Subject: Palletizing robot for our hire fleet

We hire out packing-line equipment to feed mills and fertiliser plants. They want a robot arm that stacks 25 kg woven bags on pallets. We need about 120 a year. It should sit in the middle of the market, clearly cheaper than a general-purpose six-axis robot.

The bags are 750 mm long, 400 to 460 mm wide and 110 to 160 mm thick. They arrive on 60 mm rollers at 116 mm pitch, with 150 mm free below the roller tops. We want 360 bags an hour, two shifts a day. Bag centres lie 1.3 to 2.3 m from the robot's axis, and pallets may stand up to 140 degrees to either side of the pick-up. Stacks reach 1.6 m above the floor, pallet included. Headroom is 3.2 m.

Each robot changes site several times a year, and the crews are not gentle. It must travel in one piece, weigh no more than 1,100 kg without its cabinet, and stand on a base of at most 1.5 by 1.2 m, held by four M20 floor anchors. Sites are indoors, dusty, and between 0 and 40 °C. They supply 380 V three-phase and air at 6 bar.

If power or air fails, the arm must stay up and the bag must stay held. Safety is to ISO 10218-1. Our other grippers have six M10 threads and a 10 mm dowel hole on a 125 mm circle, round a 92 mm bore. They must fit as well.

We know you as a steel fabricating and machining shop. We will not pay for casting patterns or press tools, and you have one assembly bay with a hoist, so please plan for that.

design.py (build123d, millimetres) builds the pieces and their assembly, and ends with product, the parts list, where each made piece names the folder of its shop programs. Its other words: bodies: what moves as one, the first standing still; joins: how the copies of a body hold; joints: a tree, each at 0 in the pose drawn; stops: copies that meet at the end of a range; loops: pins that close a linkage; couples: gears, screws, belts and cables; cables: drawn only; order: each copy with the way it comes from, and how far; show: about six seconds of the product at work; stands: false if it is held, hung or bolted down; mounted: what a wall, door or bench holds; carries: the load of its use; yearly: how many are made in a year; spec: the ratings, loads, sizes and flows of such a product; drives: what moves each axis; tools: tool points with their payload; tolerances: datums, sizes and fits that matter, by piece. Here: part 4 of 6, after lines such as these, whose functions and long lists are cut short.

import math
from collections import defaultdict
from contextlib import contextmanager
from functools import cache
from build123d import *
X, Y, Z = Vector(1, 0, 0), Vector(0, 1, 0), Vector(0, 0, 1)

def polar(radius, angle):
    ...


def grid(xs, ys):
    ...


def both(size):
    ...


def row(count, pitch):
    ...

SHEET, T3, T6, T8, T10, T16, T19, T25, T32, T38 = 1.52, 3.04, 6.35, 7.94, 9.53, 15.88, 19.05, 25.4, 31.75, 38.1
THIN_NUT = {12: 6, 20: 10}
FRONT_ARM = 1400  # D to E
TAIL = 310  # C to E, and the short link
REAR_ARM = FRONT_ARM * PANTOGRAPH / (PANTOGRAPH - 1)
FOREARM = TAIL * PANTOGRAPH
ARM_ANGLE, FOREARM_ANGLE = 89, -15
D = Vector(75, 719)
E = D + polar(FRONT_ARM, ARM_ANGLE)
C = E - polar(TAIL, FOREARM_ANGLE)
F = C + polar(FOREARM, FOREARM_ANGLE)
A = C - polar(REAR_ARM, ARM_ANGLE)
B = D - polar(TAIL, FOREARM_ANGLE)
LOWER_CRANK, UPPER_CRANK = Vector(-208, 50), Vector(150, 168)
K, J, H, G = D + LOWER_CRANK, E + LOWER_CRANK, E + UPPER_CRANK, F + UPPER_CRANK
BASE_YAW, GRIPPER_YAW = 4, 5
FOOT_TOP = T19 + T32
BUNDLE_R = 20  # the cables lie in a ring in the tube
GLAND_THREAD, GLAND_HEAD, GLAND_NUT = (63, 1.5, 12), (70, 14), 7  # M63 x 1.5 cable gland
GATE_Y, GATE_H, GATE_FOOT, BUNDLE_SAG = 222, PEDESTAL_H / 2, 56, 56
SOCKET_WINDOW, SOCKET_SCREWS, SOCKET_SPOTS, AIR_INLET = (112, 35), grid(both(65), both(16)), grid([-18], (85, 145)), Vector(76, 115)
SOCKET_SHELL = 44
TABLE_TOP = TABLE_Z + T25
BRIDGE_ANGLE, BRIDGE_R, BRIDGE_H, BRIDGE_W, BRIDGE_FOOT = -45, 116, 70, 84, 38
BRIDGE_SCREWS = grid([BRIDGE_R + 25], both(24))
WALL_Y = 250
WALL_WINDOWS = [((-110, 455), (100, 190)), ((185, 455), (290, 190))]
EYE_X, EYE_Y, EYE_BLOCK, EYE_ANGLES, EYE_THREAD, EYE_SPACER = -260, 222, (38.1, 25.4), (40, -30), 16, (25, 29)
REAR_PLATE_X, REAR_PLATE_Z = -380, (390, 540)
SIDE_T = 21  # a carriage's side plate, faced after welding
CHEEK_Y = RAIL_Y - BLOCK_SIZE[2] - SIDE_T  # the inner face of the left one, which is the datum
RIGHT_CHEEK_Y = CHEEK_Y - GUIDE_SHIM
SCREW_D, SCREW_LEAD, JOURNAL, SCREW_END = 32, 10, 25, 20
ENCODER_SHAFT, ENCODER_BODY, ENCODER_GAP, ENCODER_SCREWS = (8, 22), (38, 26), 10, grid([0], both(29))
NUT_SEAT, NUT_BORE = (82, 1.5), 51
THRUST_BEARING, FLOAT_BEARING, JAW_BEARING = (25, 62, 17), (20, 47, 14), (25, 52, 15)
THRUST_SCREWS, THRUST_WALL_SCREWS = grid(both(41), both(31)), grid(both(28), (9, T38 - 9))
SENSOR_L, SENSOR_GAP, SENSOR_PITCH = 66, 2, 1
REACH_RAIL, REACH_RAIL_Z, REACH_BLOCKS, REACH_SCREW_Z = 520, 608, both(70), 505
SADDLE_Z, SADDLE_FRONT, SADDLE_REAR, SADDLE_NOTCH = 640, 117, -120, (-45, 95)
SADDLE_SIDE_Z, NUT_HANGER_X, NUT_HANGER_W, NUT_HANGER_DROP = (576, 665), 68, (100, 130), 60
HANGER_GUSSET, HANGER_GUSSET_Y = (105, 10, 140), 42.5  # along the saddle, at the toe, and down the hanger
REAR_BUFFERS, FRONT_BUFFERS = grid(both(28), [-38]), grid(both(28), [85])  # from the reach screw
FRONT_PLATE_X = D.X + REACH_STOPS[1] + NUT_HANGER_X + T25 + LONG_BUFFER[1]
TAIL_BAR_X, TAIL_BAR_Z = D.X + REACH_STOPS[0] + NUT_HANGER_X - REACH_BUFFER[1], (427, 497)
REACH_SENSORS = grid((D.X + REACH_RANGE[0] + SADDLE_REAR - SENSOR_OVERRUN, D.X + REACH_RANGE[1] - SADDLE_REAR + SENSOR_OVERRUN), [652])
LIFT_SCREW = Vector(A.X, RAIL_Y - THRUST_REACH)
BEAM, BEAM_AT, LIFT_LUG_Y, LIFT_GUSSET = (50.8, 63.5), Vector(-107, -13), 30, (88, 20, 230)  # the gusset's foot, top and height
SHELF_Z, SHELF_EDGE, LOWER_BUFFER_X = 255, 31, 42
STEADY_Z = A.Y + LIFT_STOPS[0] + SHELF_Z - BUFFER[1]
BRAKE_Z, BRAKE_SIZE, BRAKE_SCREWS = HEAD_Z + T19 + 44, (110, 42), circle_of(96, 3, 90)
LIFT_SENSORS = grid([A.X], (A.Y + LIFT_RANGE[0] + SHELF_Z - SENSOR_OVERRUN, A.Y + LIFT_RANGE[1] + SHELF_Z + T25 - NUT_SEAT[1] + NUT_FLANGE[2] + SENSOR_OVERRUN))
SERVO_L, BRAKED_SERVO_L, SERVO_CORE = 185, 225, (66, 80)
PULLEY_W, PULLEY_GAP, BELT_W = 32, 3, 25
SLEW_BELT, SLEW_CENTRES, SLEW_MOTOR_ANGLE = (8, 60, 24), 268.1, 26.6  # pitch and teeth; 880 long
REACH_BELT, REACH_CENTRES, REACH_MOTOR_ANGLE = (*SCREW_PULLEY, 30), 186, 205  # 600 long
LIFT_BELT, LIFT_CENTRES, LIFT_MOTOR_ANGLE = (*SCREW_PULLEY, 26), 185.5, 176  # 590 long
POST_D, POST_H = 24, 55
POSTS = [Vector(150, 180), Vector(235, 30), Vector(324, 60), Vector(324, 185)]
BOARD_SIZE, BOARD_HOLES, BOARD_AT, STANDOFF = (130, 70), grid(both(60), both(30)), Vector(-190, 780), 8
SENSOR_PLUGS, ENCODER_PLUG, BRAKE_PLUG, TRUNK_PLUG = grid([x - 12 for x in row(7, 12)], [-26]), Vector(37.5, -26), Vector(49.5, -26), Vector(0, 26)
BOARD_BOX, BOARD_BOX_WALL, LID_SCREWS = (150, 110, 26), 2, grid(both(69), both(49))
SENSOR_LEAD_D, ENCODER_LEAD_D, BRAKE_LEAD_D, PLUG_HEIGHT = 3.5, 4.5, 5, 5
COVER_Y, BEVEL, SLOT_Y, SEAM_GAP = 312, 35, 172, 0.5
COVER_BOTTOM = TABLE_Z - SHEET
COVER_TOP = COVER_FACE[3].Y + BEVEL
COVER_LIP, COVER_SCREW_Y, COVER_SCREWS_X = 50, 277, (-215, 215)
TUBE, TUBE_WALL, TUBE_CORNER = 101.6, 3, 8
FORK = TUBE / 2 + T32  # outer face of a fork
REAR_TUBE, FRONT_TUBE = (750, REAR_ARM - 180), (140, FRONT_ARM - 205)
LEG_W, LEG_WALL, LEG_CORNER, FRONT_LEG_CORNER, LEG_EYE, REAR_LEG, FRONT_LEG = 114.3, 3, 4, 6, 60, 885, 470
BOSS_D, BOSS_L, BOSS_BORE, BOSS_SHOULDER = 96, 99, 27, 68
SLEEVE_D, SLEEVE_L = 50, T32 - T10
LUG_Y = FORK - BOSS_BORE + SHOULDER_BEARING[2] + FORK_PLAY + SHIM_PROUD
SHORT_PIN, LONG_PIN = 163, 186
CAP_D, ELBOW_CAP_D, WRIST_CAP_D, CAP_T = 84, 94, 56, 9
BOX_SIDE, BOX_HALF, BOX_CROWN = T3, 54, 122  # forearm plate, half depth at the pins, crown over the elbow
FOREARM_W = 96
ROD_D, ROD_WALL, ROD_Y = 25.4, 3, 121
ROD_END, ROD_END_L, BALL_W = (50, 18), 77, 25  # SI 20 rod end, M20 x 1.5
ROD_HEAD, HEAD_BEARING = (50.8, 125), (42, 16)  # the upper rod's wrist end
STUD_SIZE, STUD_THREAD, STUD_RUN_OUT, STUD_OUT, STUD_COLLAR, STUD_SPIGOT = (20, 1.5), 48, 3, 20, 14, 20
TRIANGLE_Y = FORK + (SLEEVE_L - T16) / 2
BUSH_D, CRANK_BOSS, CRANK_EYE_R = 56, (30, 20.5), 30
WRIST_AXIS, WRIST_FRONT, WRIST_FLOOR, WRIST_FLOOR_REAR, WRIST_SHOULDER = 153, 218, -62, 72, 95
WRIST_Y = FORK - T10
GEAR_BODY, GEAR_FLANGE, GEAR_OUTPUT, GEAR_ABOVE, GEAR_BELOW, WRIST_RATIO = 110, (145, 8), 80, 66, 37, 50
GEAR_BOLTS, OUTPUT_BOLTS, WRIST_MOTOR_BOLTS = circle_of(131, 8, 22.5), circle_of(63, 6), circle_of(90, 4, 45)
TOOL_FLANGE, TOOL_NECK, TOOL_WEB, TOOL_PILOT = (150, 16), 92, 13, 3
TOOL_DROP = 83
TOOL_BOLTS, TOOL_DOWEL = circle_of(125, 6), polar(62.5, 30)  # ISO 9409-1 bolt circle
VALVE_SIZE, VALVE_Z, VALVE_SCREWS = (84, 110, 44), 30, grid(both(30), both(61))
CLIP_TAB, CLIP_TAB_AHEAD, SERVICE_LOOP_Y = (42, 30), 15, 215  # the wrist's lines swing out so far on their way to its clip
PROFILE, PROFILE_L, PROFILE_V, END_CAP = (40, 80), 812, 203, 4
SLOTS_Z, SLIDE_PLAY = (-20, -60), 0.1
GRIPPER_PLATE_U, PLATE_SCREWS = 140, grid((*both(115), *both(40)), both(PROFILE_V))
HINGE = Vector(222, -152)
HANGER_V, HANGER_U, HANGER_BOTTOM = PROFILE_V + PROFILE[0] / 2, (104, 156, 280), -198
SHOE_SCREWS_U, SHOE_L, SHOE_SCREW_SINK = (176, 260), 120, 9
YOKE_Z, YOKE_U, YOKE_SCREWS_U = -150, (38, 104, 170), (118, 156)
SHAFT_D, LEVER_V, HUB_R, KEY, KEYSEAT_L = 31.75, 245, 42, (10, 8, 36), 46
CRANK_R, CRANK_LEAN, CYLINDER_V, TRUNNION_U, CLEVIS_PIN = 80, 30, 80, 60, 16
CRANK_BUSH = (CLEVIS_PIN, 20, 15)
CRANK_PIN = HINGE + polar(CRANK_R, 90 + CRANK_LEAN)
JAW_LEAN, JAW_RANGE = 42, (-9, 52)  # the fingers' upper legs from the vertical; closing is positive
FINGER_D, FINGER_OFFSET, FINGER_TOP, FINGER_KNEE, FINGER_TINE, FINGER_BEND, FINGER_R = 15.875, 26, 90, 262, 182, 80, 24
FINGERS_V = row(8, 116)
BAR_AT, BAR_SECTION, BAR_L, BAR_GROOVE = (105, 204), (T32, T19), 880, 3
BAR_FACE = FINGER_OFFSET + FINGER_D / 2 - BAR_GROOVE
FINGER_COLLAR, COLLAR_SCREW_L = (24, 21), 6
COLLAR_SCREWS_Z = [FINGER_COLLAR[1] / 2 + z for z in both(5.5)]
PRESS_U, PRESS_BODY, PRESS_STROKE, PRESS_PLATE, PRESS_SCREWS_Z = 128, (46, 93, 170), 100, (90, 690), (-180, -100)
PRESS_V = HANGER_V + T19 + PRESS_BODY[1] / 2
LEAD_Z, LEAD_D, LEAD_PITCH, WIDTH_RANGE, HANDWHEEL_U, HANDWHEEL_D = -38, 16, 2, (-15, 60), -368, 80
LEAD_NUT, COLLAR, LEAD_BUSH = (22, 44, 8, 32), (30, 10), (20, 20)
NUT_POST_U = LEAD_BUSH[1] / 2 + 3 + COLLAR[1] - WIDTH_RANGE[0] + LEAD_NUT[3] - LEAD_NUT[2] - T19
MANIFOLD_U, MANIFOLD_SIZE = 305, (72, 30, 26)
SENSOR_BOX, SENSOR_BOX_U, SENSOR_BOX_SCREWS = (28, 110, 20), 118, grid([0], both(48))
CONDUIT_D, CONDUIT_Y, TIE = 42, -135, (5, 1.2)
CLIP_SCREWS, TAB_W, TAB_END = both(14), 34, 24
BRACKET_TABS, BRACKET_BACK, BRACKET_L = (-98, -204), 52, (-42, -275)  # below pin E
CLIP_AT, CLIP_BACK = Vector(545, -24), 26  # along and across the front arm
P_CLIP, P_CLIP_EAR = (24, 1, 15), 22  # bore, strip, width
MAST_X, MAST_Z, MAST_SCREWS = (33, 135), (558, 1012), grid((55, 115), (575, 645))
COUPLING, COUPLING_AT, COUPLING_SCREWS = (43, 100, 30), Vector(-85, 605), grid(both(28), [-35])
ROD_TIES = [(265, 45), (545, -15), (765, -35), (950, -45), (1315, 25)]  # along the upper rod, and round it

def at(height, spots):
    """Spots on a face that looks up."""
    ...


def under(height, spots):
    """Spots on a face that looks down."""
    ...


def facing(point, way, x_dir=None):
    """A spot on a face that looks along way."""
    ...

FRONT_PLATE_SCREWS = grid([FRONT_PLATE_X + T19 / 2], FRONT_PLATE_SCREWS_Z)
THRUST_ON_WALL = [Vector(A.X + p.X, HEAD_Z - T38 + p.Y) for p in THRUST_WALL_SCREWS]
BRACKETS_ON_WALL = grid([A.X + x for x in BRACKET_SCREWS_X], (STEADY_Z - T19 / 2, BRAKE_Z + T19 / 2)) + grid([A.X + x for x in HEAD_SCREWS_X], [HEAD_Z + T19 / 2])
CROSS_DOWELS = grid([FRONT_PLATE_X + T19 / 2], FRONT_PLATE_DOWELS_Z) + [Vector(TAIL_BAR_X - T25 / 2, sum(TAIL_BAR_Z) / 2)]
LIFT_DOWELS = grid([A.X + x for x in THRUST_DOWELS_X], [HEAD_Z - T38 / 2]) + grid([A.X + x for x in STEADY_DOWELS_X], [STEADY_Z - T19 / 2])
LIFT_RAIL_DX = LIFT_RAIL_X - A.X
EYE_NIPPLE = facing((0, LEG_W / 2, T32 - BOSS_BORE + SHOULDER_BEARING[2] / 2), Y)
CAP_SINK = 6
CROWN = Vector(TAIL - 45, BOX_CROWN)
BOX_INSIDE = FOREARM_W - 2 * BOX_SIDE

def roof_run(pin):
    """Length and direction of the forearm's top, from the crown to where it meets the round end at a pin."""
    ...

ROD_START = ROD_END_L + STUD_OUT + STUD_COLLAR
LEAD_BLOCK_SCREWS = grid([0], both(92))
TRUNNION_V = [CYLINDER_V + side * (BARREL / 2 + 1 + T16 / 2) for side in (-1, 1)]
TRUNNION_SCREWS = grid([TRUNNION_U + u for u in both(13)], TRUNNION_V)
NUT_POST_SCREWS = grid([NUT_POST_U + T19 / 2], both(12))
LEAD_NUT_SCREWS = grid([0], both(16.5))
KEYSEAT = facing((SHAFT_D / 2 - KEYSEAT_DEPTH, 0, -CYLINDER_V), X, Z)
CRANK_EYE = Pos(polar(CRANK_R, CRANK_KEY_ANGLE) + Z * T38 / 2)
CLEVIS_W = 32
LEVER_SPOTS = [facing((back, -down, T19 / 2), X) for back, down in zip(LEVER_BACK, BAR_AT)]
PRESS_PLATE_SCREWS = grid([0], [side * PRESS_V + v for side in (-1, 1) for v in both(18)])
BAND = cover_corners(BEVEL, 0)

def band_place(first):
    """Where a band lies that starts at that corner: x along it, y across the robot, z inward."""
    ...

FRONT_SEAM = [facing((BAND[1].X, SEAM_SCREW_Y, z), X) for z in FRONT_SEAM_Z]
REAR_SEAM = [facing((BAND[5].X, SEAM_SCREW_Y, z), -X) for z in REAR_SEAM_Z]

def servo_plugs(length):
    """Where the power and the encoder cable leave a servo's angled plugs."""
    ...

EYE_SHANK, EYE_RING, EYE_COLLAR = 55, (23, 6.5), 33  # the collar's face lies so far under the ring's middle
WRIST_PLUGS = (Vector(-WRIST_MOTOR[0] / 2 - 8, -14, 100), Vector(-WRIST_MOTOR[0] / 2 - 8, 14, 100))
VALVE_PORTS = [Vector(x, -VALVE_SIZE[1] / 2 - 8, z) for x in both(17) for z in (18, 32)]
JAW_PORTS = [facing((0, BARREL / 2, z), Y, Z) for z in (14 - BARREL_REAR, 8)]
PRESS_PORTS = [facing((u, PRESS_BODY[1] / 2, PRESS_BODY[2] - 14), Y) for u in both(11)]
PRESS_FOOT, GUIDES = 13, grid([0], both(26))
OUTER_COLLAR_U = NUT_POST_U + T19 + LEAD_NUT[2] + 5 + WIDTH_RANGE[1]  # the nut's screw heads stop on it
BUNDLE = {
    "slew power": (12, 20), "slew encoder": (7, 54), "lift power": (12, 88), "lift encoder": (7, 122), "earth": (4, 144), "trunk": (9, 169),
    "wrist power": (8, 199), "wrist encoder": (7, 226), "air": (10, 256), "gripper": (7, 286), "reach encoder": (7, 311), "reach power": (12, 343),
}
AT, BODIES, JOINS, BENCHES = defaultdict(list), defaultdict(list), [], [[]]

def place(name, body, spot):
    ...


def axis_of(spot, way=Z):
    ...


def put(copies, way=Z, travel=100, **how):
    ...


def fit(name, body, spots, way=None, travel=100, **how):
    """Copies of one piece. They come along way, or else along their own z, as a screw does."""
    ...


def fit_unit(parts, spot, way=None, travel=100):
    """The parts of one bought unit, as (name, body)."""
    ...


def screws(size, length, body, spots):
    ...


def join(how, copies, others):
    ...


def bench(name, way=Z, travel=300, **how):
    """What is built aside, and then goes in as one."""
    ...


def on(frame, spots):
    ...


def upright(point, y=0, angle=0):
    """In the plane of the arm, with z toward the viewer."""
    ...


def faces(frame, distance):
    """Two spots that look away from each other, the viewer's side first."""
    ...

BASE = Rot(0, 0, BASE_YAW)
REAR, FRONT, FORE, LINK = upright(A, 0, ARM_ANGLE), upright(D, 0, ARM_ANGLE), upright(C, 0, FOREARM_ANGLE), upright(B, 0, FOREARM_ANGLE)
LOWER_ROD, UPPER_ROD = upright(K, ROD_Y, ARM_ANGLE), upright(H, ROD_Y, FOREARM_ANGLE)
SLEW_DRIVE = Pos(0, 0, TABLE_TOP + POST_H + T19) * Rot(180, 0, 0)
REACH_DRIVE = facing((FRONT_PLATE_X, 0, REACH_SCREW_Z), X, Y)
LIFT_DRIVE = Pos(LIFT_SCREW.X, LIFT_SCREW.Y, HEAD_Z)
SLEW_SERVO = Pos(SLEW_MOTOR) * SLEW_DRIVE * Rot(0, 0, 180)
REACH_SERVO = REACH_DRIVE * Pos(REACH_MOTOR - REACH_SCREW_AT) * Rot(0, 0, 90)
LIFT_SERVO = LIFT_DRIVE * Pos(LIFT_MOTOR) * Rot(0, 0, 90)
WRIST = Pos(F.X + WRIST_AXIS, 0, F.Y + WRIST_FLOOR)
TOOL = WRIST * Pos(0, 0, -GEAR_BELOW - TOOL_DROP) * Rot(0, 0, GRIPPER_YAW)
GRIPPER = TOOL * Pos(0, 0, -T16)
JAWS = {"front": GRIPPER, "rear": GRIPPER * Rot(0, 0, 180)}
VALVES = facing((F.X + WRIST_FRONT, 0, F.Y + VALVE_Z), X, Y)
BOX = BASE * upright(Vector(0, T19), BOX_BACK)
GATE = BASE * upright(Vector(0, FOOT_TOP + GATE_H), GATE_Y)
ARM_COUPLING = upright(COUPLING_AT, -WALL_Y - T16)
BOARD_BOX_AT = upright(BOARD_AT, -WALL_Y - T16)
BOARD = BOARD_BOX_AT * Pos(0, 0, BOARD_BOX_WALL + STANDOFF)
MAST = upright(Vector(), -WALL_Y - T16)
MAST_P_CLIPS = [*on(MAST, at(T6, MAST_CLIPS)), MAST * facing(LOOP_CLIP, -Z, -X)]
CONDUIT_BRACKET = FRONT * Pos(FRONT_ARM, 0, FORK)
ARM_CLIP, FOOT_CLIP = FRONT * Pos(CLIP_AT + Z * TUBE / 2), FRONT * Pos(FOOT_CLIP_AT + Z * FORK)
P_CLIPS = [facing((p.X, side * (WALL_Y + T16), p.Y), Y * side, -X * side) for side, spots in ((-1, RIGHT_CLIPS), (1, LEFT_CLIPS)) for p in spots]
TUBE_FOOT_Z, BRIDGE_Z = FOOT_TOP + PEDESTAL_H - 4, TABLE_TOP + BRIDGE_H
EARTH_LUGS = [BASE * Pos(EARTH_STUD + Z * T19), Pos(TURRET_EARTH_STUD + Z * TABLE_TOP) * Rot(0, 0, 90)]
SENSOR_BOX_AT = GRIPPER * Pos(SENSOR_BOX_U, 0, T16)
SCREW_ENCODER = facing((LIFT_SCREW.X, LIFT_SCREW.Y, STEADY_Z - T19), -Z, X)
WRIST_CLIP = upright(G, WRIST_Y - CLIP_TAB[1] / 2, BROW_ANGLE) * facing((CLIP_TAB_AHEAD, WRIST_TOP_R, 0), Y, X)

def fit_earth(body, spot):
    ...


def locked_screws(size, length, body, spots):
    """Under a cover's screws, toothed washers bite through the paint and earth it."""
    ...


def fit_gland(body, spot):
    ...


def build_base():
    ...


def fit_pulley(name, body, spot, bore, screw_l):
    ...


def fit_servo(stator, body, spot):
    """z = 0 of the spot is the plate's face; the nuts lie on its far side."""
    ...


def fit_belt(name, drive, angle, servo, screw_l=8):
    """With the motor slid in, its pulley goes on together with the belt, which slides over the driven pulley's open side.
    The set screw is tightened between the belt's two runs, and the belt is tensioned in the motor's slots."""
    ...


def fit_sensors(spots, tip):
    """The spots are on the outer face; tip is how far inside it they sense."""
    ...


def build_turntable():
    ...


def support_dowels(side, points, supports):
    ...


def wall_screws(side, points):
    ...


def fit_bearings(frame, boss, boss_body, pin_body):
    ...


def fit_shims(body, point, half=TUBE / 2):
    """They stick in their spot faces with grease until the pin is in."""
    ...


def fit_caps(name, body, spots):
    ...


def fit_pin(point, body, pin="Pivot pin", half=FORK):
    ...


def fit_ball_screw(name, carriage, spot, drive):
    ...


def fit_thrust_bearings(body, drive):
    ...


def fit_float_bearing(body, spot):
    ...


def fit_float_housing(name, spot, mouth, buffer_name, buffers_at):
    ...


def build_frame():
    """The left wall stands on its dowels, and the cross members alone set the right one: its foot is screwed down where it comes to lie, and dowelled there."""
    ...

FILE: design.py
def build_lift():
    """Its belt and brake are changed with the wrist let down and the carriage resting on the long buffer."""
    body = "lift carriage"
    steady = Pos(LIFT_SCREW.X, LIFT_SCREW.Y, STEADY_Z)
    with bench("lift slide", -Y, 700):
        beam = fit("Lift beam", body, [facing((A.X + BEAM_AT.X, -RIGHT_CHEEK_Y, A.Y + BEAM_AT.Y), Z, Y)])
        lugs = fit("Lift lug", body, [upright(A, y + T25 / 2) for y in both(LIFT_LUG_Y)], X)
        boss_at = upright(A, 0, 45)
        boss = fit("Pivot boss", body, [boss_at], X)
        sides = fit("Lift side", body, [upright(A, -RIGHT_CHEEK_Y)], -Y) + fit("Lift side", body, [upright(A, CHEEK_Y + SIDE_T)], Y)
        shelf = Pos(LIFT_SCREW.X, LIFT_SCREW.Y, A.Y + SHELF_Z)
        join("weld", lugs, boss)
        join("weld", beam, lugs + sides)
        for plate, side, cheek in zip(sides, (-1, 1), (-RIGHT_CHEEK_Y, CHEEK_Y)):
            corner = (A.X + BEAM_AT.X - T8 * (side < 0), cheek, A.Y + BEAM_AT.Y + BEAM[1] / 2)
            join("weld", fit("Lift gusset", body, [facing(corner, -X * side, -Y * side)], -X), [plate, *beam])
        join("weld", sides[1:], fit("Nut shelf", body, [shelf]))
        fit_bearings(boss_at, boss[0], body, "rear arm")
        fit_ball_screw("Lift", body, shelf * Pos(0, 0, T25 - NUT_SEAT[1]), LIFT_DRIVE)
        fit_float_bearing("lift screw", steady)
        fit_float_housing("Steady bracket", steady * Pos(0, 0, -T19), steady, "Buffer", [X * LOWER_BUFFER_X])
        fit_thrust_bearings("lift screw", LIFT_DRIVE)
        fit("Head plate", "turret", [LIFT_DRIVE], travel=150)
        screws(8, 25, "turret", on(LIFT_DRIVE, at(T19 - 9, THRUST_SCREWS)))
        fit("Long buffer", "turret", on(LIFT_DRIVE, under(0, [Vector(LIFT_RAIL_DX, 0)])), travel=20)
        fit_servo("Lift servo stator", "lift motor", LIFT_SERVO)
        fit("Screw pulley", "lift screw", [LIFT_DRIVE * Pos(0, 0, T19 + PULLEY_GAP)], travel=110)
        fit("Set screw M5x16", "lift screw", [LIFT_DRIVE * facing((-SCREW_END / 2 - 16, 0, T19 + PULLEY_GAP + PULLEY_W / 2), -X)], travel=60)
        fit_belt("Lift", LIFT_DRIVE, LIFT_MOTOR_ANGLE, LIFT_SERVO, 6)
        brake = Pos(LIFT_SCREW.X, LIFT_SCREW.Y, BRAKE_Z + T19)
        fit("Brake bracket", "turret", [brake * Pos(0, 0, -T19)])
        join("press", fit_unit([("Brake body", "turret"), ("Brake hub", "lift screw")], brake)[1:], ["Lift screw-1"])
        screws(5, 55, "turret", on(brake, at(BRAKE_SIZE[1], BRAKE_SCREWS)))
    wall_screws(1, THRUST_ON_WALL + BRACKETS_ON_WALL)
    support_dowels(1, LIFT_DOWELS, ["Thrust block-1"] * 2 + ["Steady bracket-1"] * 2)
    fit_sensors([facing((p.X, WALL_Y + T16, p.Y), Y) for p in LIFT_SENSORS], WALL_Y + T16 - LIFT_SCREW.Y - SHELF_EDGE - SENSOR_GAP)
    fit("Rear plate", "turret", [facing((REAR_PLATE_X - T19, 0, 0), X, Y)], -X)


def build_slew_drive():
    fit("Motor post", "turret", at(TABLE_TOP, POSTS))
    with bench("slew motor", path=[[0, 0, 45], [0, -42, 0], [0, 0, 500]]):
        fit("Slew motor plate", "turret", [Pos(0, 0, TABLE_TOP + POST_H)])
        fit_servo("Slew servo stator", "slew motor", SLEW_SERVO)
        fit_belt("Slew", SLEW_DRIVE, -SLEW_MOTOR_ANGLE, SLEW_SERVO)
    screws(10, 90, "turret", at(TABLE_TOP + POST_H + T19, POSTS))
    with bench("cable bridge"):
        fit("Cable bridge", "turret", [Pos(0, 0, BRIDGE_Z) * Rot(0, 0, BRIDGE_ANGLE) * Rot(180, 0, 0)])
        fit_gland("turret", Pos(0, 0, BRIDGE_Z))
    screws(6, 10, "turret", on(Rot(0, 0, BRIDGE_ANGLE), at(TABLE_TOP + T3, BRIDGE_SCREWS)))
    fit_earth("turret", EARTH_LUGS[1])


def build_reach():
    body = "reach carriage"
    tail = facing((TAIL_BAR_X, 0, REACH_SCREW_Z), X, Y)
    with bench("reach slide", path=[[0, -2, 0], [0, 0, 60], [0, -700, 0]]):
        saddle = fit("Reach saddle", body, [Pos(D.X, 0, SADDLE_Z)])
        join("weld", saddle, fit("Reach lug", body, [facing((D.X, side * LUG_Y, D.Y), Y * side, -X * side) for side in (-1, 1)], Z))
        levelling = fit("Levelling base", body, [upright(D, ROD_Y + BALL_W / 2 + T16)], Z)
        join("weld", levelling, saddle + fit("Crank boss", body, [facing((K.X, ROD_Y + BALL_W / 2, K.Y), Y)], -Y, 30))
        hanger_at = facing((D.X + NUT_HANGER_X, 0, REACH_SCREW_Z), X, Y)
        nut_hanger = fit("Nut hanger", body, [hanger_at], -Z)
        join("weld", saddle, nut_hanger)
        gussets = [facing((D.X + NUT_HANGER_X, y + T10 / 2, SADDLE_Z), -Y, -X) for y in both(HANGER_GUSSET_Y)]
        join("weld", fit("Hanger gusset", body, gussets, -Z), saddle + nut_hanger)
        join("weld", saddle, fit("Reach side", body, [upright(Vector(D.X, REACH_RAIL_Z), -RIGHT_CHEEK_Y)]) + fit("Reach side", body, [upright(Vector(D.X, REACH_RAIL_Z), CHEEK_Y + SIDE_T)], Y))
        fit_ball_screw("Reach", body, hanger_at * Pos(0, 0, T25 - NUT_SEAT[1]), REACH_DRIVE)
        fit_float_bearing("reach screw", tail)
        fit_float_housing("Tail bar", facing((TAIL_BAR_X - T25, 0, 0), X, Y), tail, "Reach buffer", REAR_BUFFERS)
        fit_thrust_bearings("reach screw", REACH_DRIVE)


def build_reach_drive():
    with bench("front plate", X, 300):
        fit("Front plate", "turret", [facing((FRONT_PLATE_X, 0, 0), X, Y)])
        fit("Long buffer", "turret", on(REACH_DRIVE, under(0, FRONT_BUFFERS)))
        fit_servo("Reach servo stator", "reach motor", REACH_SERVO)
    screws(8, 25, "turret", on(REACH_DRIVE, at(T19 - 9, THRUST_SCREWS)))
    for side in (-1, 1):
        wall_screws(side, FRONT_PLATE_SCREWS)
        support_dowels(side, CROSS_DOWELS, ["Front plate-1"] * 2 + ["Tail bar-1"])
    fit_pulley("Screw pulley", "reach screw", REACH_DRIVE * Pos(0, 0, T19 + PULLEY_GAP), SCREW_END, 16)
    fit_belt("Reach", REACH_DRIVE, REACH_MOTOR_ANGLE, REACH_SERVO)


def fit_p_clips(spots, body="turret"):
    fit("P-clip", body, spots, travel=30)
    screws(6, 10, body, [clip * Pos(P_CLIP_EAR, 0, 2 * P_CLIP[1]) for clip in spots])


def build_wiring():
    fit("Arm coupling", "turret", [ARM_COUPLING])
    screws(4, 12, "turret", on(ARM_COUPLING, at(4, COUPLING_SCREWS)))
    fit_p_clips(P_CLIPS)
    fit_sensors([facing((p.X, -WALL_Y - T16, p.Y), -Y) for p in REACH_SENSORS], WALL_Y + T16 - RIGHT_CHEEK_Y - SIDE_T - SENSOR_GAP)
    fit("Board box", "turret", [BOARD_BOX_AT])
    fit("Standoff", "turret", on(BOARD, at(-STANDOFF, BOARD_HOLES)))
    fit("Signal board", "turret", [BOARD])
    screws(3, 6, "turret", on(BOARD, at(1.6, BOARD_HOLES)))
    lid = BOARD_BOX_AT * Pos(0, 0, BOARD_BOX[2])
    fit("Board box lid", "turret", [lid])
    screws(3, 10, "turret", on(lid, at(BOARD_BOX_WALL, LID_SCREWS)))


def weld_upright(body, frame, span, length, leg_l):
    """A square tube between two forks. Gives its eyes and its legs."""
    kind = body.split()[0].capitalize()
    tube = fit(f"{kind} tube", body, [frame * Pos(span[0], 0)])
    join("weld", tube, fit("Tube cap", body, [frame * facing((span[0], 0, 0), -X, Y), frame * facing((span[1], 0, 0), X, Y)]))
    join("weld", tube, fit(f"{kind} cheek", body, faces(frame * Pos(length, 0), TUBE / 2)))
    eyes, legs = [], []
    for side in faces(frame, TUBE / 2):
        legs += fit(f"{kind} leg", body, [side])
        eyes += fit(f"{kind} eye", body, [side])
        join("weld", legs[-1:], tube + eyes[-1:] + fit("Leg cap", body, [side * facing((leg_l - T32 / 2, 0, T32 / 2), X + Z, X - Z)]))
    return eyes, legs


def fit_screw_encoder():
    """It stands before the cap of the rear arm's foot pin, so it goes in after that, through the left wall's window."""
    way_in = [[0, 0, -70], [WALL_WINDOWS[0][0][0] - A.X, 0, 0], [0, 200, 0]]
    unit = put([place("Screw encoder", "turret", SCREW_ENCODER), place("Encoder hub", "lift screw", SCREW_ENCODER)], path=way_in)
    join("clamp", ["Lift screw-1"], unit[1:])
    fit("Screw M3x6", "turret", on(SCREW_ENCODER, at(0.5, ENCODER_SCREWS)), path=way_in)


def build_arms():
    up = axis_of(REAR, X)
    with bench("rear arm", up, 800):
        _, legs = weld_upright("rear arm", REAR, REAR_TUBE, REAR_ARM, REAR_LEG)
        for leg, spot in zip(legs, faces(upright(B), TUBE / 2)):
            join("weld", [leg], fit("Pin bush", "rear arm", [spot]))
        for pin in (A, B, C):
            fit_shims("rear arm", pin)
        with bench("short link", axis_of(LINK, X), 200):
            web = fit("Link web", "short link", [LINK * Pos(0, 0, -T19 / 2)])
            spots = [upright(B, 0, 90), upright(D, 0, 20)]
            bosses = fit("Pivot boss", "short link", spots)
            join("weld", web, bosses)
            for spot, boss, pin_body in zip(spots, bosses, ("rear arm", "reach carriage")):
                fit_bearings(spot, boss, "short link", pin_body)
        fit_pin(B, "rear arm")
    fit_pin(A, "rear arm")
    fit_screw_encoder()
    fit_shims("reach carriage", D, LUG_Y)
    with bench("front arm", up, 600):
        eyes, _ = weld_upright("front arm", FRONT, FRONT_TUBE, FRONT_ARM, FRONT_LEG)
        fit("Foot shim", "reach carriage", faces(upright(D), TUBE / 2))
        fit_shims("reach carriage", D)
        fit_shims("front arm", E)
        for eye, spot in zip(eyes, faces(FRONT, FORK - BOSS_BORE)):
            join("press", [eye], fit_unit([("Shoulder bearing outer", "front arm"), ("Shoulder bearing inner", "reach carriage")], spot, travel=40)[:1])
        fit("Grease nipple", "front arm", [eye * EYE_NIPPLE for eye in faces(FRONT, TUBE / 2)], travel=20)
    fit_pin(D, "reach carriage", "Foot pin", half=LUG_Y + T16)
    with bench("forearm", Z, 300):
        floor = fit("Forearm floor", "forearm", [FORE * facing((0, -BOX_HALF, 0), Y, X)])
        sides = fit("Forearm side", "forearm", [FORE * Pos(0, 0, BOX_INSIDE / 2)], -Y) + fit("Forearm side", "forearm", [FORE * Pos(0, 0, -FOREARM_W / 2)], Y)
        spots = [upright(p, 0, FOREARM_ANGLE + nipple) for p, nipple in ((C, 180), (E, -90), (F, 0))]
        bosses = fit("Pivot boss", "forearm", spots, travel=120)
        slope = roof_run(Vector(FOREARM, 0))[1]
        roof = fit("Forearm roof", "forearm", [FORE * facing(CROWN, polar(1, slope - 90), polar(1, slope))], Z)
        join("weld", sides, floor + bosses + roof)
        for spot, boss, pin_body in zip(spots, bosses, ("rear arm", "front arm", "wrist")):
            fit_bearings(spot, boss, "forearm", pin_body)
    fit_pin(C, "rear arm")
    elbow = upright(E, 0, ARM_ANGLE)
    near, far = faces(elbow, FORK)
    fit("Elbow pin", "front arm", [elbow * Pos(0, 0, -SLEEVE_L / 2)], Y, LONG_PIN + 5)
    fit("Pin sleeve", "front arm", [far])
    with bench("triangle", Y, 60):
        plate = fit("Triangle", "triangle", [upright(E, TRIANGLE_Y + T16)])
        join("weld", plate, fit("Crank boss", "triangle", [upright(p, ROD_Y - BALL_W / 2) for p in (J, H)], Y))
        join("press", plate, fit("Triangle bush", "triangle", [far * Pos(0, 0, 0.1)]))
    fit_caps("Elbow cap", "front arm", [near, far * Pos(0, 0, SLEEVE_L)])


def build_wrist():
    with bench("wrist", X, 300):
        floor = fit("Wrist floor", "wrist", [WRIST])
        front = fit("Wrist front", "wrist", [facing((F.X + WRIST_FRONT - T6, 0, F.Y), X, Y)], Z)
        cheeks = fit("Wrist cheek", "wrist", [upright(F, -WRIST_Y)], -Y) + fit("Wrist cheek", "wrist", [upright(F, FORK)], Y)
        join("weld", cheeks, floor + front)
        join("weld", floor, front)
        for cheek, spot in zip(cheeks, faces(upright(F), TUBE / 2)):
            join("weld", [cheek], fit("Pin bush", "wrist", [spot]))
        join("weld", cheeks[1:], fit("Clip tab", "wrist", [WRIST_CLIP]))
        fit_shims("wrist", F)
        gear = [place("Wrist gear case", "wrist", WRIST), place("Wrist gear output", "gripper", WRIST * Rot(0, 0, GRIPPER_YAW)), place("Wrist gear input", "wrist motor", WRIST)]
        put(gear, -Z)
        screws(5, 20, "wrist", on(WRIST, under(-GEAR_FLANGE[1], GEAR_BOLTS)))
        fit_unit([("Wrist servo stator", "wrist"), ("Wrist servo rotor", "wrist motor")], WRIST * Pos(0, 0, GEAR_ABOVE), travel=200)
        screws(5, 20, "wrist", on(WRIST, at(GEAR_ABOVE + 8, WRIST_MOTOR_BOLTS)))
        fit("Tie bar", "wrist", [upright(G)], axis_of(WRIST_CLIP, -X))
        screws(20, 40, "wrist", [upright(G, -FORK)])
        fit("Valve block", "wrist", [VALVES])
        screws(5, 10, "wrist", on(VALVES, at(5, VALVE_SCREWS)))
        fit_p_clips([WRIST_CLIP], "wrist")
    fit("Wrist pin", "wrist", [upright(F)], Y, 2 * FORK + 5)
    fit("Wrist cap", "wrist", faces(upright(F), FORK), travel=12)
    fit("Wrist pin screw", "wrist", faces(upright(F), FORK + CAP_T - CAP_SINK), travel=35)


def build_rod(name, frame, length, holders, way, shanks=(ROD_END_L, ROD_END_L)):
    body = name.lower()
    with bench(body, way, 45):
        tube = fit(name, body, [frame * facing((ROD_START, 0, 0), X)])
        ends = [frame, frame * Pos(length, 0) * Rot(0, 0, 180)]
        join("weld", tube, fit("Rod stud", body, [end * facing((shank + STUD_OUT + STUD_COLLAR, 0, 0), -X) for end, shank in zip(ends, shanks)]))
        for end, shank, holder in zip(ends, shanks, holders):
            fit("Thin nut M20", body, [end * facing((shank + THIN_NUT[20], 0, 0), -X, Y)])
            if shank == ROD_END_L:
                fit_unit([("Rod end", body), ("Rod ball", holder)], end, axis_of(end, -X), 40)
            else:
                with bench("rod head", axis_of(end, -X), 40):
                    join("press", fit("Rod head", body, [end * Rot(0, 0, 180)]), fit_unit([("Head bearing outer", body), ("Head bearing inner", holder)], end)[:1])


def build_levelling():
    build_rod("Lower rod", LOWER_ROD, FRONT_ARM, ("reach carriage", "triangle"), X)
    fit("Bolt M20x45", "reach carriage", [upright(K, ROD_Y - BALL_W / 2)], path=[[0, -51, 0], [0, 0, 600]])
    fit("Wrist spacer", "wrist", [facing((G.X, FORK, G.Y), Y)])
    screws(20, 70, "triangle", [upright(H, ROD_Y - BALL_W / 2 - CRANK_BOSS[1])])
    build_rod("Upper rod", UPPER_ROD, FOREARM - TAIL, ("triangle", "wrist"), Y, (ROD_END_L, ROD_HEAD[1]))
    screws(20, 45, "triangle", [facing((J.X, ROD_Y + BALL_W / 2, J.Y), Y)])
    fit("Nut M20", "triangle", [facing((H.X, ROD_Y + BALL_W / 2, H.Y), Y)])
    screws(20, 90, "wrist", [facing((G.X, ROD_Y + BALL_W / 2, G.Y), Y)])


def jaw_frame(side):
    return JAWS[side] * upright(HINGE, 0, JAW_LEAN)


def cylinder_frame(side):
    return JAWS[side] * facing((TRUNNION_U, CYLINDER_V, CRANK_PIN.Y), X, Y)


def press_frames(side):
    return [JAWS[side] * Pos(PRESS_U, way * PRESS_V, HANGER_BOTTOM) * Rot(0, 0, 90 - 90 * way) for way in (-1, 1)]


def build_jaw(side):
    frame, jaw, carrier, press = JAWS[side], f"{side} jaw", f"{side} carrier", f"{side} press"
    hinge, cylinder = jaw_frame(side), cylinder_frame(side)
    with bench(carrier, axis_of(frame, X), 350):
        shaft = fit("Jaw shaft", jaw, [hinge])
        fit("Key", jaw, [hinge * KEYSEAT])
        crank = hinge * Pos(0, 0, -CYLINDER_V - T38 / 2)
        with bench(f"{side} crank", axis_of(frame, Y), 220):
            join("press", fit("Jaw crank", jaw, [crank]), fit("Crank bush", jaw, [crank * CRANK_EYE * Pos(0, 0, -CRANK_BUSH[2] / 2)]))
        fit("Set screw M8x12", jaw, [crank * facing((-SHAFT_D / 2 - 12, 0, T38 / 2), -X)], travel=20)
        fit("Yoke", carrier, [frame * Pos(0, 0, YOKE_Z)])
        for name, way, cap in (("Right hanger", -1, 0), ("Left hanger", 1, T19)):
            out = lambda u, z, v=0: frame * facing((u, way * (HANGER_V + v), z), Y * way, X)
            with bench(f"{side} {name.lower()}", axis_of(frame, Y * way), 60):
                plate = fit(name, carrier, [frame * upright(Vector(), way * HANGER_V + cap)])
                join("press", plate, fit_unit([("Jaw bearing outer", carrier), ("Jaw bearing inner", jaw)], out(HINGE.X, HINGE.Y), axis_of(frame, -Y * way), 30)[:1])
                fit("Slide shoe", carrier, [out(sum(SHOE_SCREWS_U) / 2, z) for z in SLOTS_Z], axis_of(frame, -Y * way), 20)
                screws(6, 20, carrier, [out(u, z, T19 - SHOE_SCREW_SINK) for u in SHOE_SCREWS_U for z in SLOTS_Z])
            screws(8, 25, carrier, [out(u, YOKE_Z + T19 / 2, T19 - 9) for u in YOKE_SCREWS_U])
        for way, spot in zip((-1, 1), press_frames(side)):
            fit_unit([("Press barrel", carrier), ("Press rod", press)], spot, axis_of(spot, Y), 30)
            screws(8, 30, carrier, [frame * facing((PRESS_U, way * HANGER_V, z), -Y * way) for z in PRESS_SCREWS_Z])
            fit("Air elbow", carrier, [spot * facing(port.position, Y, -X) for port in PRESS_PORTS], travel=15)
        fit("Nut post", carrier, [frame * facing((NUT_POST_U, 0, LEAD_Z), X, Y)], Z)
        with bench(f"{side} cylinder", Z, 150):
            fit_unit([("Jaw barrel", f"{side} barrel"), ("Jaw rod", f"{side} rod")], cylinder)
            fit("Air elbow", f"{side} barrel", on(cylinder, JAW_PORTS), travel=15)
            for way, v in zip((-1, 1), TRUNNION_V):
                block = frame * upright(Vector(TRUNNION_U, CRANK_PIN.Y), v + T16 / 2)
                with bench(f"{side} trunnion {way + 2}", axis_of(frame, Y * way), 30):
                    join("press", fit("Trunnion block", carrier, [block]), fit("Trunnion bush", carrier, [block * Pos(0, 0, (T16 - 15) / 2)]))
        screws(6, 30, carrier, on(frame, under(YOKE_Z, TRUNNION_SCREWS + NUT_POST_SCREWS)))
        clevis = frame * facing((CRANK_PIN.X, CYLINDER_V + CLEVIS_W / 2, CRANK_PIN.Y), Y, -Z)
        fit("Clevis pin", f"{side} rod", [clevis], travel=45)
        fit("Clevis clip", f"{side} rod", [clevis * Pos(0, 0, -CLEVIS_W - 1.62)], Z, 30)
        fit("Lever spacer", jaw, faces(hinge, HANGER_V + JAW_BEARING[2]), travel=40)
        levers = [hinge * Pos(0, 0, LEVER_V), hinge * Pos(0, 0, -LEVER_V - T19)]
        # The clamps are tightened last, with the cylinder right out and the tines lying on a level plate
        for lever, way, clamp in zip(levers, (-1, 1), faces(hinge, LEVER_V)):
            join("clamp", fit("Jaw lever", jaw, [lever], axis_of(frame, Y * way), 30) + shaft, fit("Lever clamp", jaw, [clamp], travel=30))
        with bench(f"{side} fingers", axis_of(hinge, -X), 20):
            fit("Finger bar", jaw, [hinge * facing((BAR_FACE, -down, 0), -X, Z) for down in BAR_AT])
            for k, v in enumerate(FINGERS_V, 1):
                collar = hinge * facing((FINGER_OFFSET, -BAR_AT[1] - BAR_SECTION[0] / 2 - FINGER_COLLAR[1], v), Y, X)
                with bench(f"{side} finger {k}", axis_of(hinge, -X), 30):
                    fit("Finger", jaw, [hinge * Pos(0, 0, v)])
                    fit("Finger collar", jaw, [collar], travel=160)
                    fit("Collar screw", jaw, [collar * facing((FINGER_D / 2 + COLLAR_SCREW_L, 0, z), X) for z in COLLAR_SCREWS_Z], travel=12)
            screws(5, 25, jaw, [hinge * facing((BAR_FACE + BAR_SECTION[1], -down, v), X) for down in BAR_AT for v in FINGERS_V])
        for spot, length in zip(LEVER_SPOTS, (45, 30)):
            screws(8, length, jaw, [lever * spot for lever in levers])
        plate = frame * Pos(PRESS_U, 0, HANGER_BOTTOM - PRESS_FOOT - T6)
        fit("Press plate", press, [plate], -Z, 20)
        screws(6, 14, press, on(plate, under(0, PRESS_PLATE_SCREWS)))


def build_gripper():
    fit("Gripper plate", "gripper", [GRIPPER])
    fit("Sensor box", "gripper", [SENSOR_BOX_AT])
    screws(4, 30, "gripper", on(SENSOR_BOX_AT, at(SENSOR_BOX[2], SENSOR_BOX_SCREWS)))
    along = GRIPPER * facing((0, 0, LEAD_Z), X, Y)
    with bench("width screw", -Z, 100):
        join("press", fit("Lead block", "gripper", [along * Pos(0, 0, -T19 / 2)]), fit("Lead bush", "gripper", [along * Pos(0, 0, -LEAD_BUSH[1] / 2)]))
        lead = fit("Width screw", "width screw", [along], axis_of(along, -Z), 200)
        for collar in faces(along, LEAD_BUSH[1] / 2 + 0.05):
            join("clamp", lead, fit("Set collar", "width screw", [collar], travel=400))
    screws(8, 30, "gripper", on(GRIPPER, at(T16, LEAD_BLOCK_SCREWS)))
    manifolds = grid(both(MANIFOLD_U), [-PROFILE_V])
    for v in both(PROFILE_V):
        with bench(f"profile at {v}", -Z, 100):
            fit("Profile", "gripper", [GRIPPER * facing((0, v, -PROFILE[1] / 2), X, Y)])
            for p in sorted(p.X for p in PLATE_SCREWS + manifolds if p.Y == v):
                fit("Slot nut", "gripper", [GRIPPER * Pos(p, v, 0)], axis_of(GRIPPER, X), PROFILE_L / 2 - p + 20)
    # The profiles are clamped to a width gauge while their screws are tightened
    screws(6, 25, "gripper", on(GRIPPER, at(T16, PLATE_SCREWS)))
    for side, frame in JAWS.items():
        build_jaw(side)
        spot = frame * facing((NUT_POST_U + T19, 0, LEAD_Z), X, Y)
        fit("Width nut", f"{side} carrier", [spot], travel=350)
        screws(5, 20, f"{side} carrier", on(spot, at(LEAD_NUT[2], LEAD_NUT_SCREWS)))
        join("clamp", lead, fit("Set collar", "width screw", [frame * facing((OUTER_COLLAR_U, 0, LEAD_Z), X)], travel=270))
    wheel = along * Pos(0, 0, HANDWHEEL_U) * Rot(0, 0, -90)
    fit("Handwheel", "width screw", [wheel], axis_of(along, -Z), 50)
    fit("Set screw M5x8", "width screw", [wheel * facing((-LEAD_D / 2 - 8, 0, 16), -X)], travel=90)
    for k, v in enumerate(both(PROFILE_V)):
        join("press", [f"Profile-{k + 1}"], fit("Profile cap", "gripper", [GRIPPER * facing((way * PROFILE_L / 2, v, -PROFILE[1] / 2), X * way, Y) for way in (-1, 1)], travel=20))
    fit("Air manifold", "gripper", on(GRIPPER, at(0, manifolds)))
    screws(6, 35, "gripper", on(GRIPPER, at(MANIFOLD_SIZE[2], manifolds)))

def mount_gripper():
    """It is built and tried on the bench, and comes off as a unit by six screws in the tool flange's rim."""
    fit("Tool flange", "gripper", [TOOL], -Z)
    screws(6, 25, "gripper", on(TOOL, under(TOOL_DROP - TOOL_WEB, OUTPUT_BOLTS)))
    join("press", fit("Dowel", "gripper", on(TOOL, at(-15, [TOOL_DOWEL])), -Z), ["Tool flange-1"])
    with bench("gripper", -Z, 100):
        build_gripper()
    for p in TOOL_BOLTS:
        fit("Screw M10x35", "gripper", on(TOOL, at(TOOL_FLANGE[1], [p])), path=[[0, 0, 50], axis_of(TOOL, p * 4)])


def conduit_seats():
    """Each bracket, with its body, its tabs, and where the conduit lies on it."""
    return [
        ("Foot clip", "front arm", FOOT_CLIP, [0], CLIP_BACK + 8, -CONDUIT_Y - FORK),
        ("Conduit clip", "front arm", ARM_CLIP, [0], CLIP_BACK + 8, -CONDUIT_Y - TUBE / 2),
        ("Conduit bracket", "front arm", CONDUIT_BRACKET, BRACKET_TABS, BRACKET_BACK, -CONDUIT_Y - FORK),
    ]


ROD_TIE_SPOTS = [UPPER_ROD * facing((x, 0, 0), X, Vector(0, polar(1, angle).Y, polar(1, angle).X)) for x, angle in ROD_TIES]


def build_conduit():
    with bench("cable mast", -Y, 100):
        fit("Cable mast", "turret", [MAST])
        fit_p_clips(MAST_P_CLIPS)
    screws(8, 20, "turret", on(MAST, at(T6, MAST_SCREWS)))
    for name, body, frame, tabs, back, height in conduit_seats():
        bracket = fit(name, body, [frame], travel=30)
        screws(6, 14, body, on(frame, at(T3, grid(tabs, CLIP_SCREWS))))
        join("tie", fit("Bracket tie", body, [frame * facing((x, back, height), X, Y) for x in tabs], in_place="tied"), bracket)
    join("tie", fit("Rod tie", "upper rod", ROD_TIE_SPOTS, in_place="tied"), ["Upper rod-1"])


def build_covers():
    flip = facing((0, 0, 0), Y, -X)
    for name, side, panel_at in (("Right", -1, Pos(0, -COVER_Y, 0) * flip), ("Left", 1, upright(Vector(), COVER_Y))):
        with bench(f"{name.lower()} cover", Y * side, 350):
            panel = fit(f"{name} panel", "turret", [panel_at])
            bands = fit(f"{name} front band", "turret", [band_place(0)], -Y * side) + fit(f"{name} rear band", "turret", [band_place(3)], -Y * side)
            join("weld", panel, bands)
            if side < 0:
                join("weld", bands[:1], fit("Front lap", "turret", [facing((BAND[1].X - SHEET - T6, 0, 0), X, Y)], -X))
                join("weld", bands[1:], fit("Rear lap", "turret", [facing((BAND[5].X + SHEET, 0, 0), X, Y)], X))
        locked_screws(8, 16, "turret", under(COVER_BOTTOM, grid(COVER_SCREWS_X, [side * COVER_SCREW_Y])))
    fit("Cover screw", "turret", FRONT_SEAM + REAR_SEAM, travel=15)
    for side, angle in zip((-1, 1), EYE_ANGLES):
        fit("Eye spacer", "turret", [Pos(EYE_X, side * EYE_Y, COVER_TOP)])
        fit("Lifting eye", "turret", [Pos(EYE_X, side * EYE_Y, COVER_TOP + EYE_SPACER[1] + EYE_COLLAR) * Rot(0, 0, angle)])


build_base()
build_turntable()
build_frame()
build_wiring()
build_arms()
build_wrist()
build_levelling()
mount_gripper()
build_conduit()
build_covers()


# ---------------------------------------------------------------- cables and air lines
# The cabinet (isolator, breakers, four drives, controller, 24 V supply, two-channel safety relay) stands apart, and the robot works inside a fence.
# A stop button, the gate switch or a limit sensor brakes all axes under power, then drops the brakes of slew, reach and lift, and only then takes the torque away.
# Each brake is released only while its own drive holds the axis, so a tripped drive or a mains failure drops it at once. The wrist's drive shorts its windings.
# The drives ramp their speed limit down toward the ends of each range. The zone sensor checks that for the slew, whatever the encoder's zero: from its cam's edge a safe
#   speed monitor lets the speed fall from 120 to 30 degrees a second, and makes the same stop if it doesn't, or if the edge doesn't come at 105 degrees.
# The lift drive compares the screw's encoder with its motor's. If the belt breaks or jumps they differ, and at 1 mm of the slide it drops the brake: the wrist falls about 60.
# Two keyed sockets and an air inlet on the base are the robot's ends.
# Motor rails, 380 V three-phase from the drives, lower socket (40 A a pin, 16 A for the brakes), with earth and screen:
#   slew, 3 kW, 9 A (21 A peak), 4 x 2.5 mm2 and a pair for its 24 V 0.9 A brake; lift, 2 kW, 6 A (15 A peak), 4 x 2.5 mm2;
#   reach, 1.5 kW, 4.5 A (14 A peak), 4 x 1.5 mm2 and a pair for its 24 V 0.8 A brake;
#   wrist, 750 W, 2.4 A (7 A peak), 4 x 0.75 mm2.
# Encoder rail, 5 V 0.2 A from each drive, upper socket: one screened cable to each of the four encoders.
# Control rail, 24 V through a 3 A breaker in the cabinet, upper socket: the trunk to the signal board (0.5 A fuse for six limit sensors to the controller's inputs,
#   the zone sensor to the speed monitor, and the screw encoder, 40 mA, whose two tracks go by a screened pair to the lift drive's second encoder input;
#   and the lift brake, 1 A, through the lift drive's brake output and, on both poles, the safety relay); the gripper cable to the valve block
#   (four coils, 0.13 A each, pressure switch), and on to the sensor box for the cylinders' reed switches.
# Protective earth, 4 mm2: from the lower socket to a stud on the floor plate, and from there to a stud on the turntable.
# Air, 6 bar: 10 mm tube to the valve block, four 6 mm tubes to the manifolds, and from these to both ends of all six cylinders.
# All that passes the slew is torsion cable for 360 degrees a metre, and is twisted by 350 at most.

ORANGE, ENCODER, EARTH, LEAD, SHEATH = "#e06a1b plastic", "#55606b plastic", "green and yellow plastic", "dark grey plastic", "black rubber"
AIR, THIN_AIR = "#7f9cc9 plastic", "#e9e9e4 plastic"
OVER_GLAND, UNDER_TAIL_BAR, UNDER_RAIL, LOOP_Z = 432, 420, 342, 770  # heights at which the cables run
CABLES = []


def spot_at(frame, *point):
    return (frame * Pos(*point)).position


def route(radius, *legs):
    """Legs are (body, corner, corner, ...). The route runs straight from corner to corner, and each corner is rounded."""
    corners = [(leg[0], Vector(p)) for leg in legs for p in leg[1:]]
    runs = [b - a for (_, a), (_, b) in zip(corners, corners[1:])]
    ways = [run.normalized() for run in runs]
    backs = [0, *[radius * math.tan(math.radians(a.get_angle(b)) / 2) for a, b in zip(ways, ways[1:])], 0]
    room = [min(1, (run.length - 1) / (a + b + 0.01)) for run, a, b in zip(runs, backs, backs[1:])]
    stations = [(*corners[0], ways[0])]
    for k, (body, corner) in enumerate(corners[1:-1], 1):
        back = backs[k] * min(room[k - 1], room[k])
        stations += [(body, corner - ways[k - 1] * back, ways[k - 1]), (body, corner + ways[k] * back, ways[k])] if back > 1 else [(body, corner, ways[k])]
    return [*stations, (*corners[-1], ways[-1])]


def lay(diameter, finish, stations):
    CABLES.append({"d": diameter, "finish": finish, "through": [[body, list(point), list(way)] for body, point, way in stations]})


def cable(diameter, finish, *legs, radius=None):
    lay(diameter, finish, route(radius or 5 * diameter, *legs))


def in_tube(name, height):
    return polar(BUNDLE_R, BUNDLE[name][1]) + Z * height


def through_slew(name, socket_k, pin_x, height, onward):
    """From a socket (or the air inlet) to the cable gate, and on."""
    start = AIR_INLET + Z * 20 if socket_k is None else SOCKET_SPOTS[socket_k] + Vector(pin_x, 0, SOCKET_SHELL)
    return from_gate(name, [spot_at(BOX, start), spot_at(BOX, start + Z * 30)], height, onward)


def from_gate(name, before, height, onward):
    """Through the gate's gland, sagging across the pedestal, up the centre tube to that height, and on in the turning frame."""
    hole = in_tube(name, 0)
    low = FOOT_TOP + GATE_H - BUNDLE_SAG + hole.Y
    in_base = [spot_at(GATE, hole - Z * 40), spot_at(GATE, hole + Z * 45), spot_at(BASE, hole.X, 95, low), in_tube(name, low), in_tube(name, TUBE_FOOT_Z - 12)]
    return ("base", *before, *in_base), ("turret", in_tube(name, BRIDGE_Z + GLAND_HEAD[1] - 1), in_tube(name, height), *onward)


def plug_run(servo, length, k, lead_out):
    plug = servo_plugs(length)[k]
    return spot_at(servo, plug - Z * lead_out), spot_at(servo, plug)


def wire_motors():
    for k, (kind, finish) in enumerate((("power", ORANGE), ("encoder", ENCODER))):
        by_wall, high = 222 + 14 * k, OVER_GLAND - 12 * k
        for axis, pin_x, onward in (
            ("slew", 45, [(72 - 22 * k, 98 + 44 * k, high), (72 - 22 * k, 98 + 44 * k, plug_run(SLEW_SERVO, BRAKED_SERVO_L, k, 60)[0].Z), *plug_run(SLEW_SERVO, BRAKED_SERVO_L, 1 - k, 60)]),
            ("lift", 5, [(-10 * k, 100, high), (-70 - 20 * k, by_wall, UNDER_RAIL), (-360, by_wall, UNDER_RAIL), (-360, by_wall, 740), *plug_run(LIFT_SERVO, SERVO_L, k, 90)]),
            ("reach", 25, [(55 - 15 * k, -95 - 30 * k, high), *plug_run(REACH_SERVO, BRAKED_SERVO_L, k, 100)]),
        ):
            cable(BUNDLE[f"{axis} {kind}"][0], finish, *through_slew(f"{axis} {kind}", k, pin_x, high, onward))
    foot, table = ([spot_at(lug, x, 0, 3) for x in (45, 22)] for lug in EARTH_LUGS)
    pin = SOCKET_SPOTS[0] + Vector(20, -10, SOCKET_SHELL)
    cable(4, EARTH, ("base", spot_at(BOX, pin), spot_at(BOX, pin + Z * 25), *foot))
    cable(4, EARTH, *from_gate("earth", [foot[1], foot[0], foot[0] + Z * 70], 406, [(-110, 12, 406), *table]))


def conduit_route():
    """Up the front arm, in a free loop over the elbow, and along the upper rod."""
    held = [spot_at(frame, x, back + CONDUIT_D / 2 + 0.5, height) for _, _, frame, tabs, back, height in conduit_seats() for x in sorted(tabs)]
    tied = [spot_at(spot, (ROD_D + CONDUIT_D) / 2 + 0.5, 0, 0) for spot in ROD_TIE_SPOTS]
    up, along = Vector(axis_of(FRONT, X)), Vector(axis_of(UPPER_ROD, X))
    on_rod = []
    for a, b, (_, first), (_, second) in zip(tied, tied[1:], ROD_TIES, ROD_TIES[1:]):
        on_rod += [a - along * 35, a + along * 35, *[(a + b) / 2 - Y * 12] * (abs(second - first) > 30)]
    on_arm = [held[0] - up * 35, held[0] + up * 35, held[1] - up * 35, held[1] + up * 35, held[2] - up * 130, held[3] + up * 80]
    return route(135, ("front arm", *on_arm, (-80, -110, 2265), (5, -35, 2380)), ("upper rod", (190, 60, 2362), (370, 105, 2345), *on_rod, tied[-1] - along * 35, tied[-1] + along * 75))


def in_conduit(conduit, offset):
    """The conduit's stations, moved off its middle."""
    return [(body, point + way.cross(Y).normalized() * offset.X + way.cross(way.cross(Y)).normalized() * offset.Y, way) for body, point, way in conduit]


def wire_wrist():
    conduit = conduit_route()
    lay(CONDUIT_D, "black plastic", conduit)
    motor, over_plugs, over_valves = WRIST * Pos(0, 0, GEAR_ABOVE), Z * 108, UPPER_CRANK.Y - VALVE_Z - 25
    for k, (name, finish, socket_k, pin_x, end) in enumerate((
        ("wrist power", SHEATH, 0, -25, [spot_at(motor, WRIST_PLUGS[0] + over_plugs), spot_at(motor, WRIST_PLUGS[0])]),
        ("wrist encoder", ENCODER, 1, -28, [spot_at(motor, WRIST_PLUGS[1] + over_plugs), spot_at(motor, WRIST_PLUGS[1])]),
        ("air", AIR, None, 0, [spot_at(VALVES, 0, over_valves, 14), spot_at(VALVES, 0, VALVE_SIZE[1] / 2 - 15, 14)]),
        ("gripper", SHEATH, 1, -12, [spot_at(VALVES, 22, over_valves, 20), spot_at(VALVES, 22, VALVE_SIZE[1] / 2, 20)]),
    )):
        side, diameter = polar(6.5, 45 + 90 * k), BUNDLE[name][0]
        inside, clip = in_conduit(conduit, side), spot_at(P_CLIPS[0], side.X, 0, P_CLIP[0] / 2 + P_CLIP[1] + side.Y)
        (_, mouth, up), (_, far, along) = inside[0], inside[-1]
        # Up the right wall's outside to the coupling, over the mast, then a hanging loop that follows the front arm
        low_clip, top_clip, hang = (spot_at(spot, side.X, 0, P_CLIP[0] / 2 + P_CLIP[1] + side.Y) for spot in MAST_P_CLIPS)
        socket_end, plug_end = ((clip.X, clip.Y, COUPLING_AT.Y + z) for z in both(COUPLING[1] / 2))
        cable(diameter, finish, *through_slew(name, socket_k, pin_x, UNDER_TAIL_BAR, [(clip.X, -140, UNDER_TAIL_BAR), (clip.X, clip.Y, UNDER_TAIL_BAR + side.Y), socket_end]))
        to_mast = [plug_end, clip + Z * 40, low_clip - Z * 40, top_clip + Z * 55, hang + Z * 55, (hang.X, hang.Y, LOOP_Z + side.X)]
        before = route(5 * diameter, ("turret", *to_mast), ("front arm", mouth - up * (mouth.Z - LOOP_Z - side.X), mouth))
        # From the conduit's end a service loop swings out over the rod head, and comes back along the pin into the wrist's clip
        held = spot_at(WRIST_CLIP, -side.Y, 0, P_CLIP[0] / 2 + P_CLIP[1] + side.X)
        across = lambda point, y=SERVICE_LOOP_Y - side.Y: Vector(point.X, y, point.Z)
        over_head = far + along * 65 + along.cross(Y) * 45
        after = route(5 * diameter, ("upper rod", far, far + along * 30, over_head, across(over_head + along * 40)), ("wrist", across(held), held, across(held, end[0].Y), *end))
        lay(diameter, finish, before + inside[1:-1] + after)


def to_board(plug, k):
    """Out through the right wall's window, and up to a plug on the signal board's lower edge."""
    end = spot_at(BOARD, plug.X, -BOARD_SIZE[1] / 2 + 2, PLUG_HEIGHT)
    x, y = -150 + 5 * k, -296 + 5 * (k % 2)
    return (x + 45, -190, 385 + 5 * k), (x, y, 385 + 5 * k), (x - 45, y, 590), (end.X, y, 670), (end.X, end.Y, 705), end


def wire_sensors():
    tails = [spot * Pos(0, 0, SENSOR_L) for spot in AT["Limit sensor"]]
    slew, lift, reach = tails[:3], tails[3:5], tails[5:]
    for k, tail in enumerate(slew):
        cable(SENSOR_LEAD_D, LEAD, ("turret", tail.position, spot_at(tail, 0, 0, 45 + 5 * k), *to_board(SENSOR_PLUGS[k], k)[k % 2:]))
    brake = Pos(LIFT_SCREW.X, LIFT_SCREW.Y, BRAKE_Z + T19 + 20)
    leads = [([tail.position, spot_at(tail, 0, 0, 14), spot_at(tail, 30, 0, 14)], SENSOR_LEAD_D, SENSOR_PLUGS[k + 3]) for k, tail in enumerate(lift)]
    leads.append(([spot_at(brake, BRAKE_SIZE[0] / 2, 0, 0), spot_at(brake, 85, 0, 0), spot_at(brake, 85, 90, -40), spot_at(brake, 52, 90, -120)], BRAKE_LEAD_D, BRAKE_PLUG))
    for k, (start, d, plug) in enumerate(leads):
        side = polar(4, 120 * k)
        clips = [spot_at(clip, side.X, 0, P_CLIP[0] / 2 + P_CLIP[1] + side.Y) for clip in reversed(P_CLIPS[1:]) if clip.position.Z < start[0].Z]
        last = start[-1] if k == 2 else Vector(clips[0].X, start[-1].Y, start[-1].Z)
        down = [*start[:-1], last, clips[0] + Z * 14, clips[-1] - Z * 30]
        cable(d, LEAD, ("turret", *down, (-135 + 6 * k, 280, 470), (-120 + 6 * k, 170, 440), (-100 + 6 * k, 100, 385), *to_board(plug, k + 3)))
    outlet = [spot_at(SCREW_ENCODER, ENCODER_BODY[0] / 2 + x, 0, ENCODER_GAP + ENCODER_BODY[1] - 8) for x in (0, 40)]
    cable(ENCODER_LEAD_D, ENCODER, ("turret", *outlet, (-135, 150, 440), (-82, 100, 385), *to_board(ENCODER_PLUG, 6)))
    for tail, plug in zip(reach, SENSOR_PLUGS[5:]):
        end, out = spot_at(BOARD, plug.X, -BOARD_SIZE[1] / 2 + 2, PLUG_HEIGHT), spot_at(tail, 0, 0, 29)
        cable(SENSOR_LEAD_D, LEAD, ("turret", tail.position, out, (end.X, out.Y, out.Z + 20), (end.X, end.Y, 705), end))
    end = spot_at(BOARD, TRUNK_PLUG.X, BOARD_SIZE[1] / 2 - 2, PLUG_HEIGHT)
    x = BOARD_AT.X - BOARD_BOX[0] / 2 - 20
    cable(BUNDLE["trunk"][0], LEAD, *through_slew("trunk", 1, -45, UNDER_TAIL_BAR, [(-95, -50, UNDER_TAIL_BAR), (-105, -120, UNDER_TAIL_BAR), (-125, -200, 470), (-135, -283, 470), (x, -283, 560), (x, end.Y, end.Z + 72), (end.X, end.Y, end.Z + 72), end]))


def on_gripper(*point):
    return spot_at(GRIPPER, *point)


def pipe_gripper():
    """The manifold at -u feeds the jaws, the one at +u the press plates. The tubes from the valves lie in loops that let the wrist turn half round each way."""
    for k, port in enumerate(VALVE_PORTS):
        way, out, high = (-1, 1)[k // 2], 135 + 7 * k, 44 + 7 * k
        u, v, z = way * (MANIFOLD_U - MANIFOLD_SIZE[0] / 2), -PROFILE_V + 6 * (2 * (k % 2) - 1), MANIFOLD_SIZE[2] / 2
        loop = [(out, out, high), (-out, out, high), (-out, -out, high), (u - 110, v, 45)] if way > 0 else [(out + 150, 90, high), (out + 150, -out + 20, high), (-90, -out - 20, high + 10)]
        from_valve = [port, port - Y * 65]
        cable(6, THIN_AIR, ("wrist", *[spot_at(VALVES, p) for p in from_valve]), ("gripper", *[on_gripper(p) for p in (*loop, (u - way * 30, v, z), (u, v, z))]), radius=110)
    used = defaultdict(int)
    for k, elbow in enumerate(AT["Air elbow"], 1):
        body = next(body for body, copies in BODIES.items() if f"Air elbow-{k}" in copies)
        mouth, way = (GRIPPER.inverse() * elbow * Pos(0, 18, 13)).position, -1 if "barrel" in body else 1
        side = 1 if mouth.Y > -PROFILE_V else -1
        n = used[way, side]
        used[way, side] += 1
        port, top = Vector(way * MANIFOLD_U + row(4, 15)[n], side * MANIFOLD_SIZE[1] / 2 - PROFILE_V, MANIFOLD_SIZE[2] / 2), 34 + 6 * n
        if way < 0:
            window = math.copysign(140, mouth.Y)
            rising, free = [mouth, (mouth.X, window, mouth.Z)], [(mouth.X, window, top)]
        else:
            rising, free = [mouth, (mouth.X, mouth.Y, top)], []
        past_neck = [(way * 160, 150, top)] if mouth.Y > 0 > mouth.X * way else []
        to_port = [*free, *past_neck, port + Y * side * 60, port]
        cable(6, THIN_AIR, (body, *map(on_gripper, rising)), ("gripper", *map(on_gripper, to_port)), radius=80)
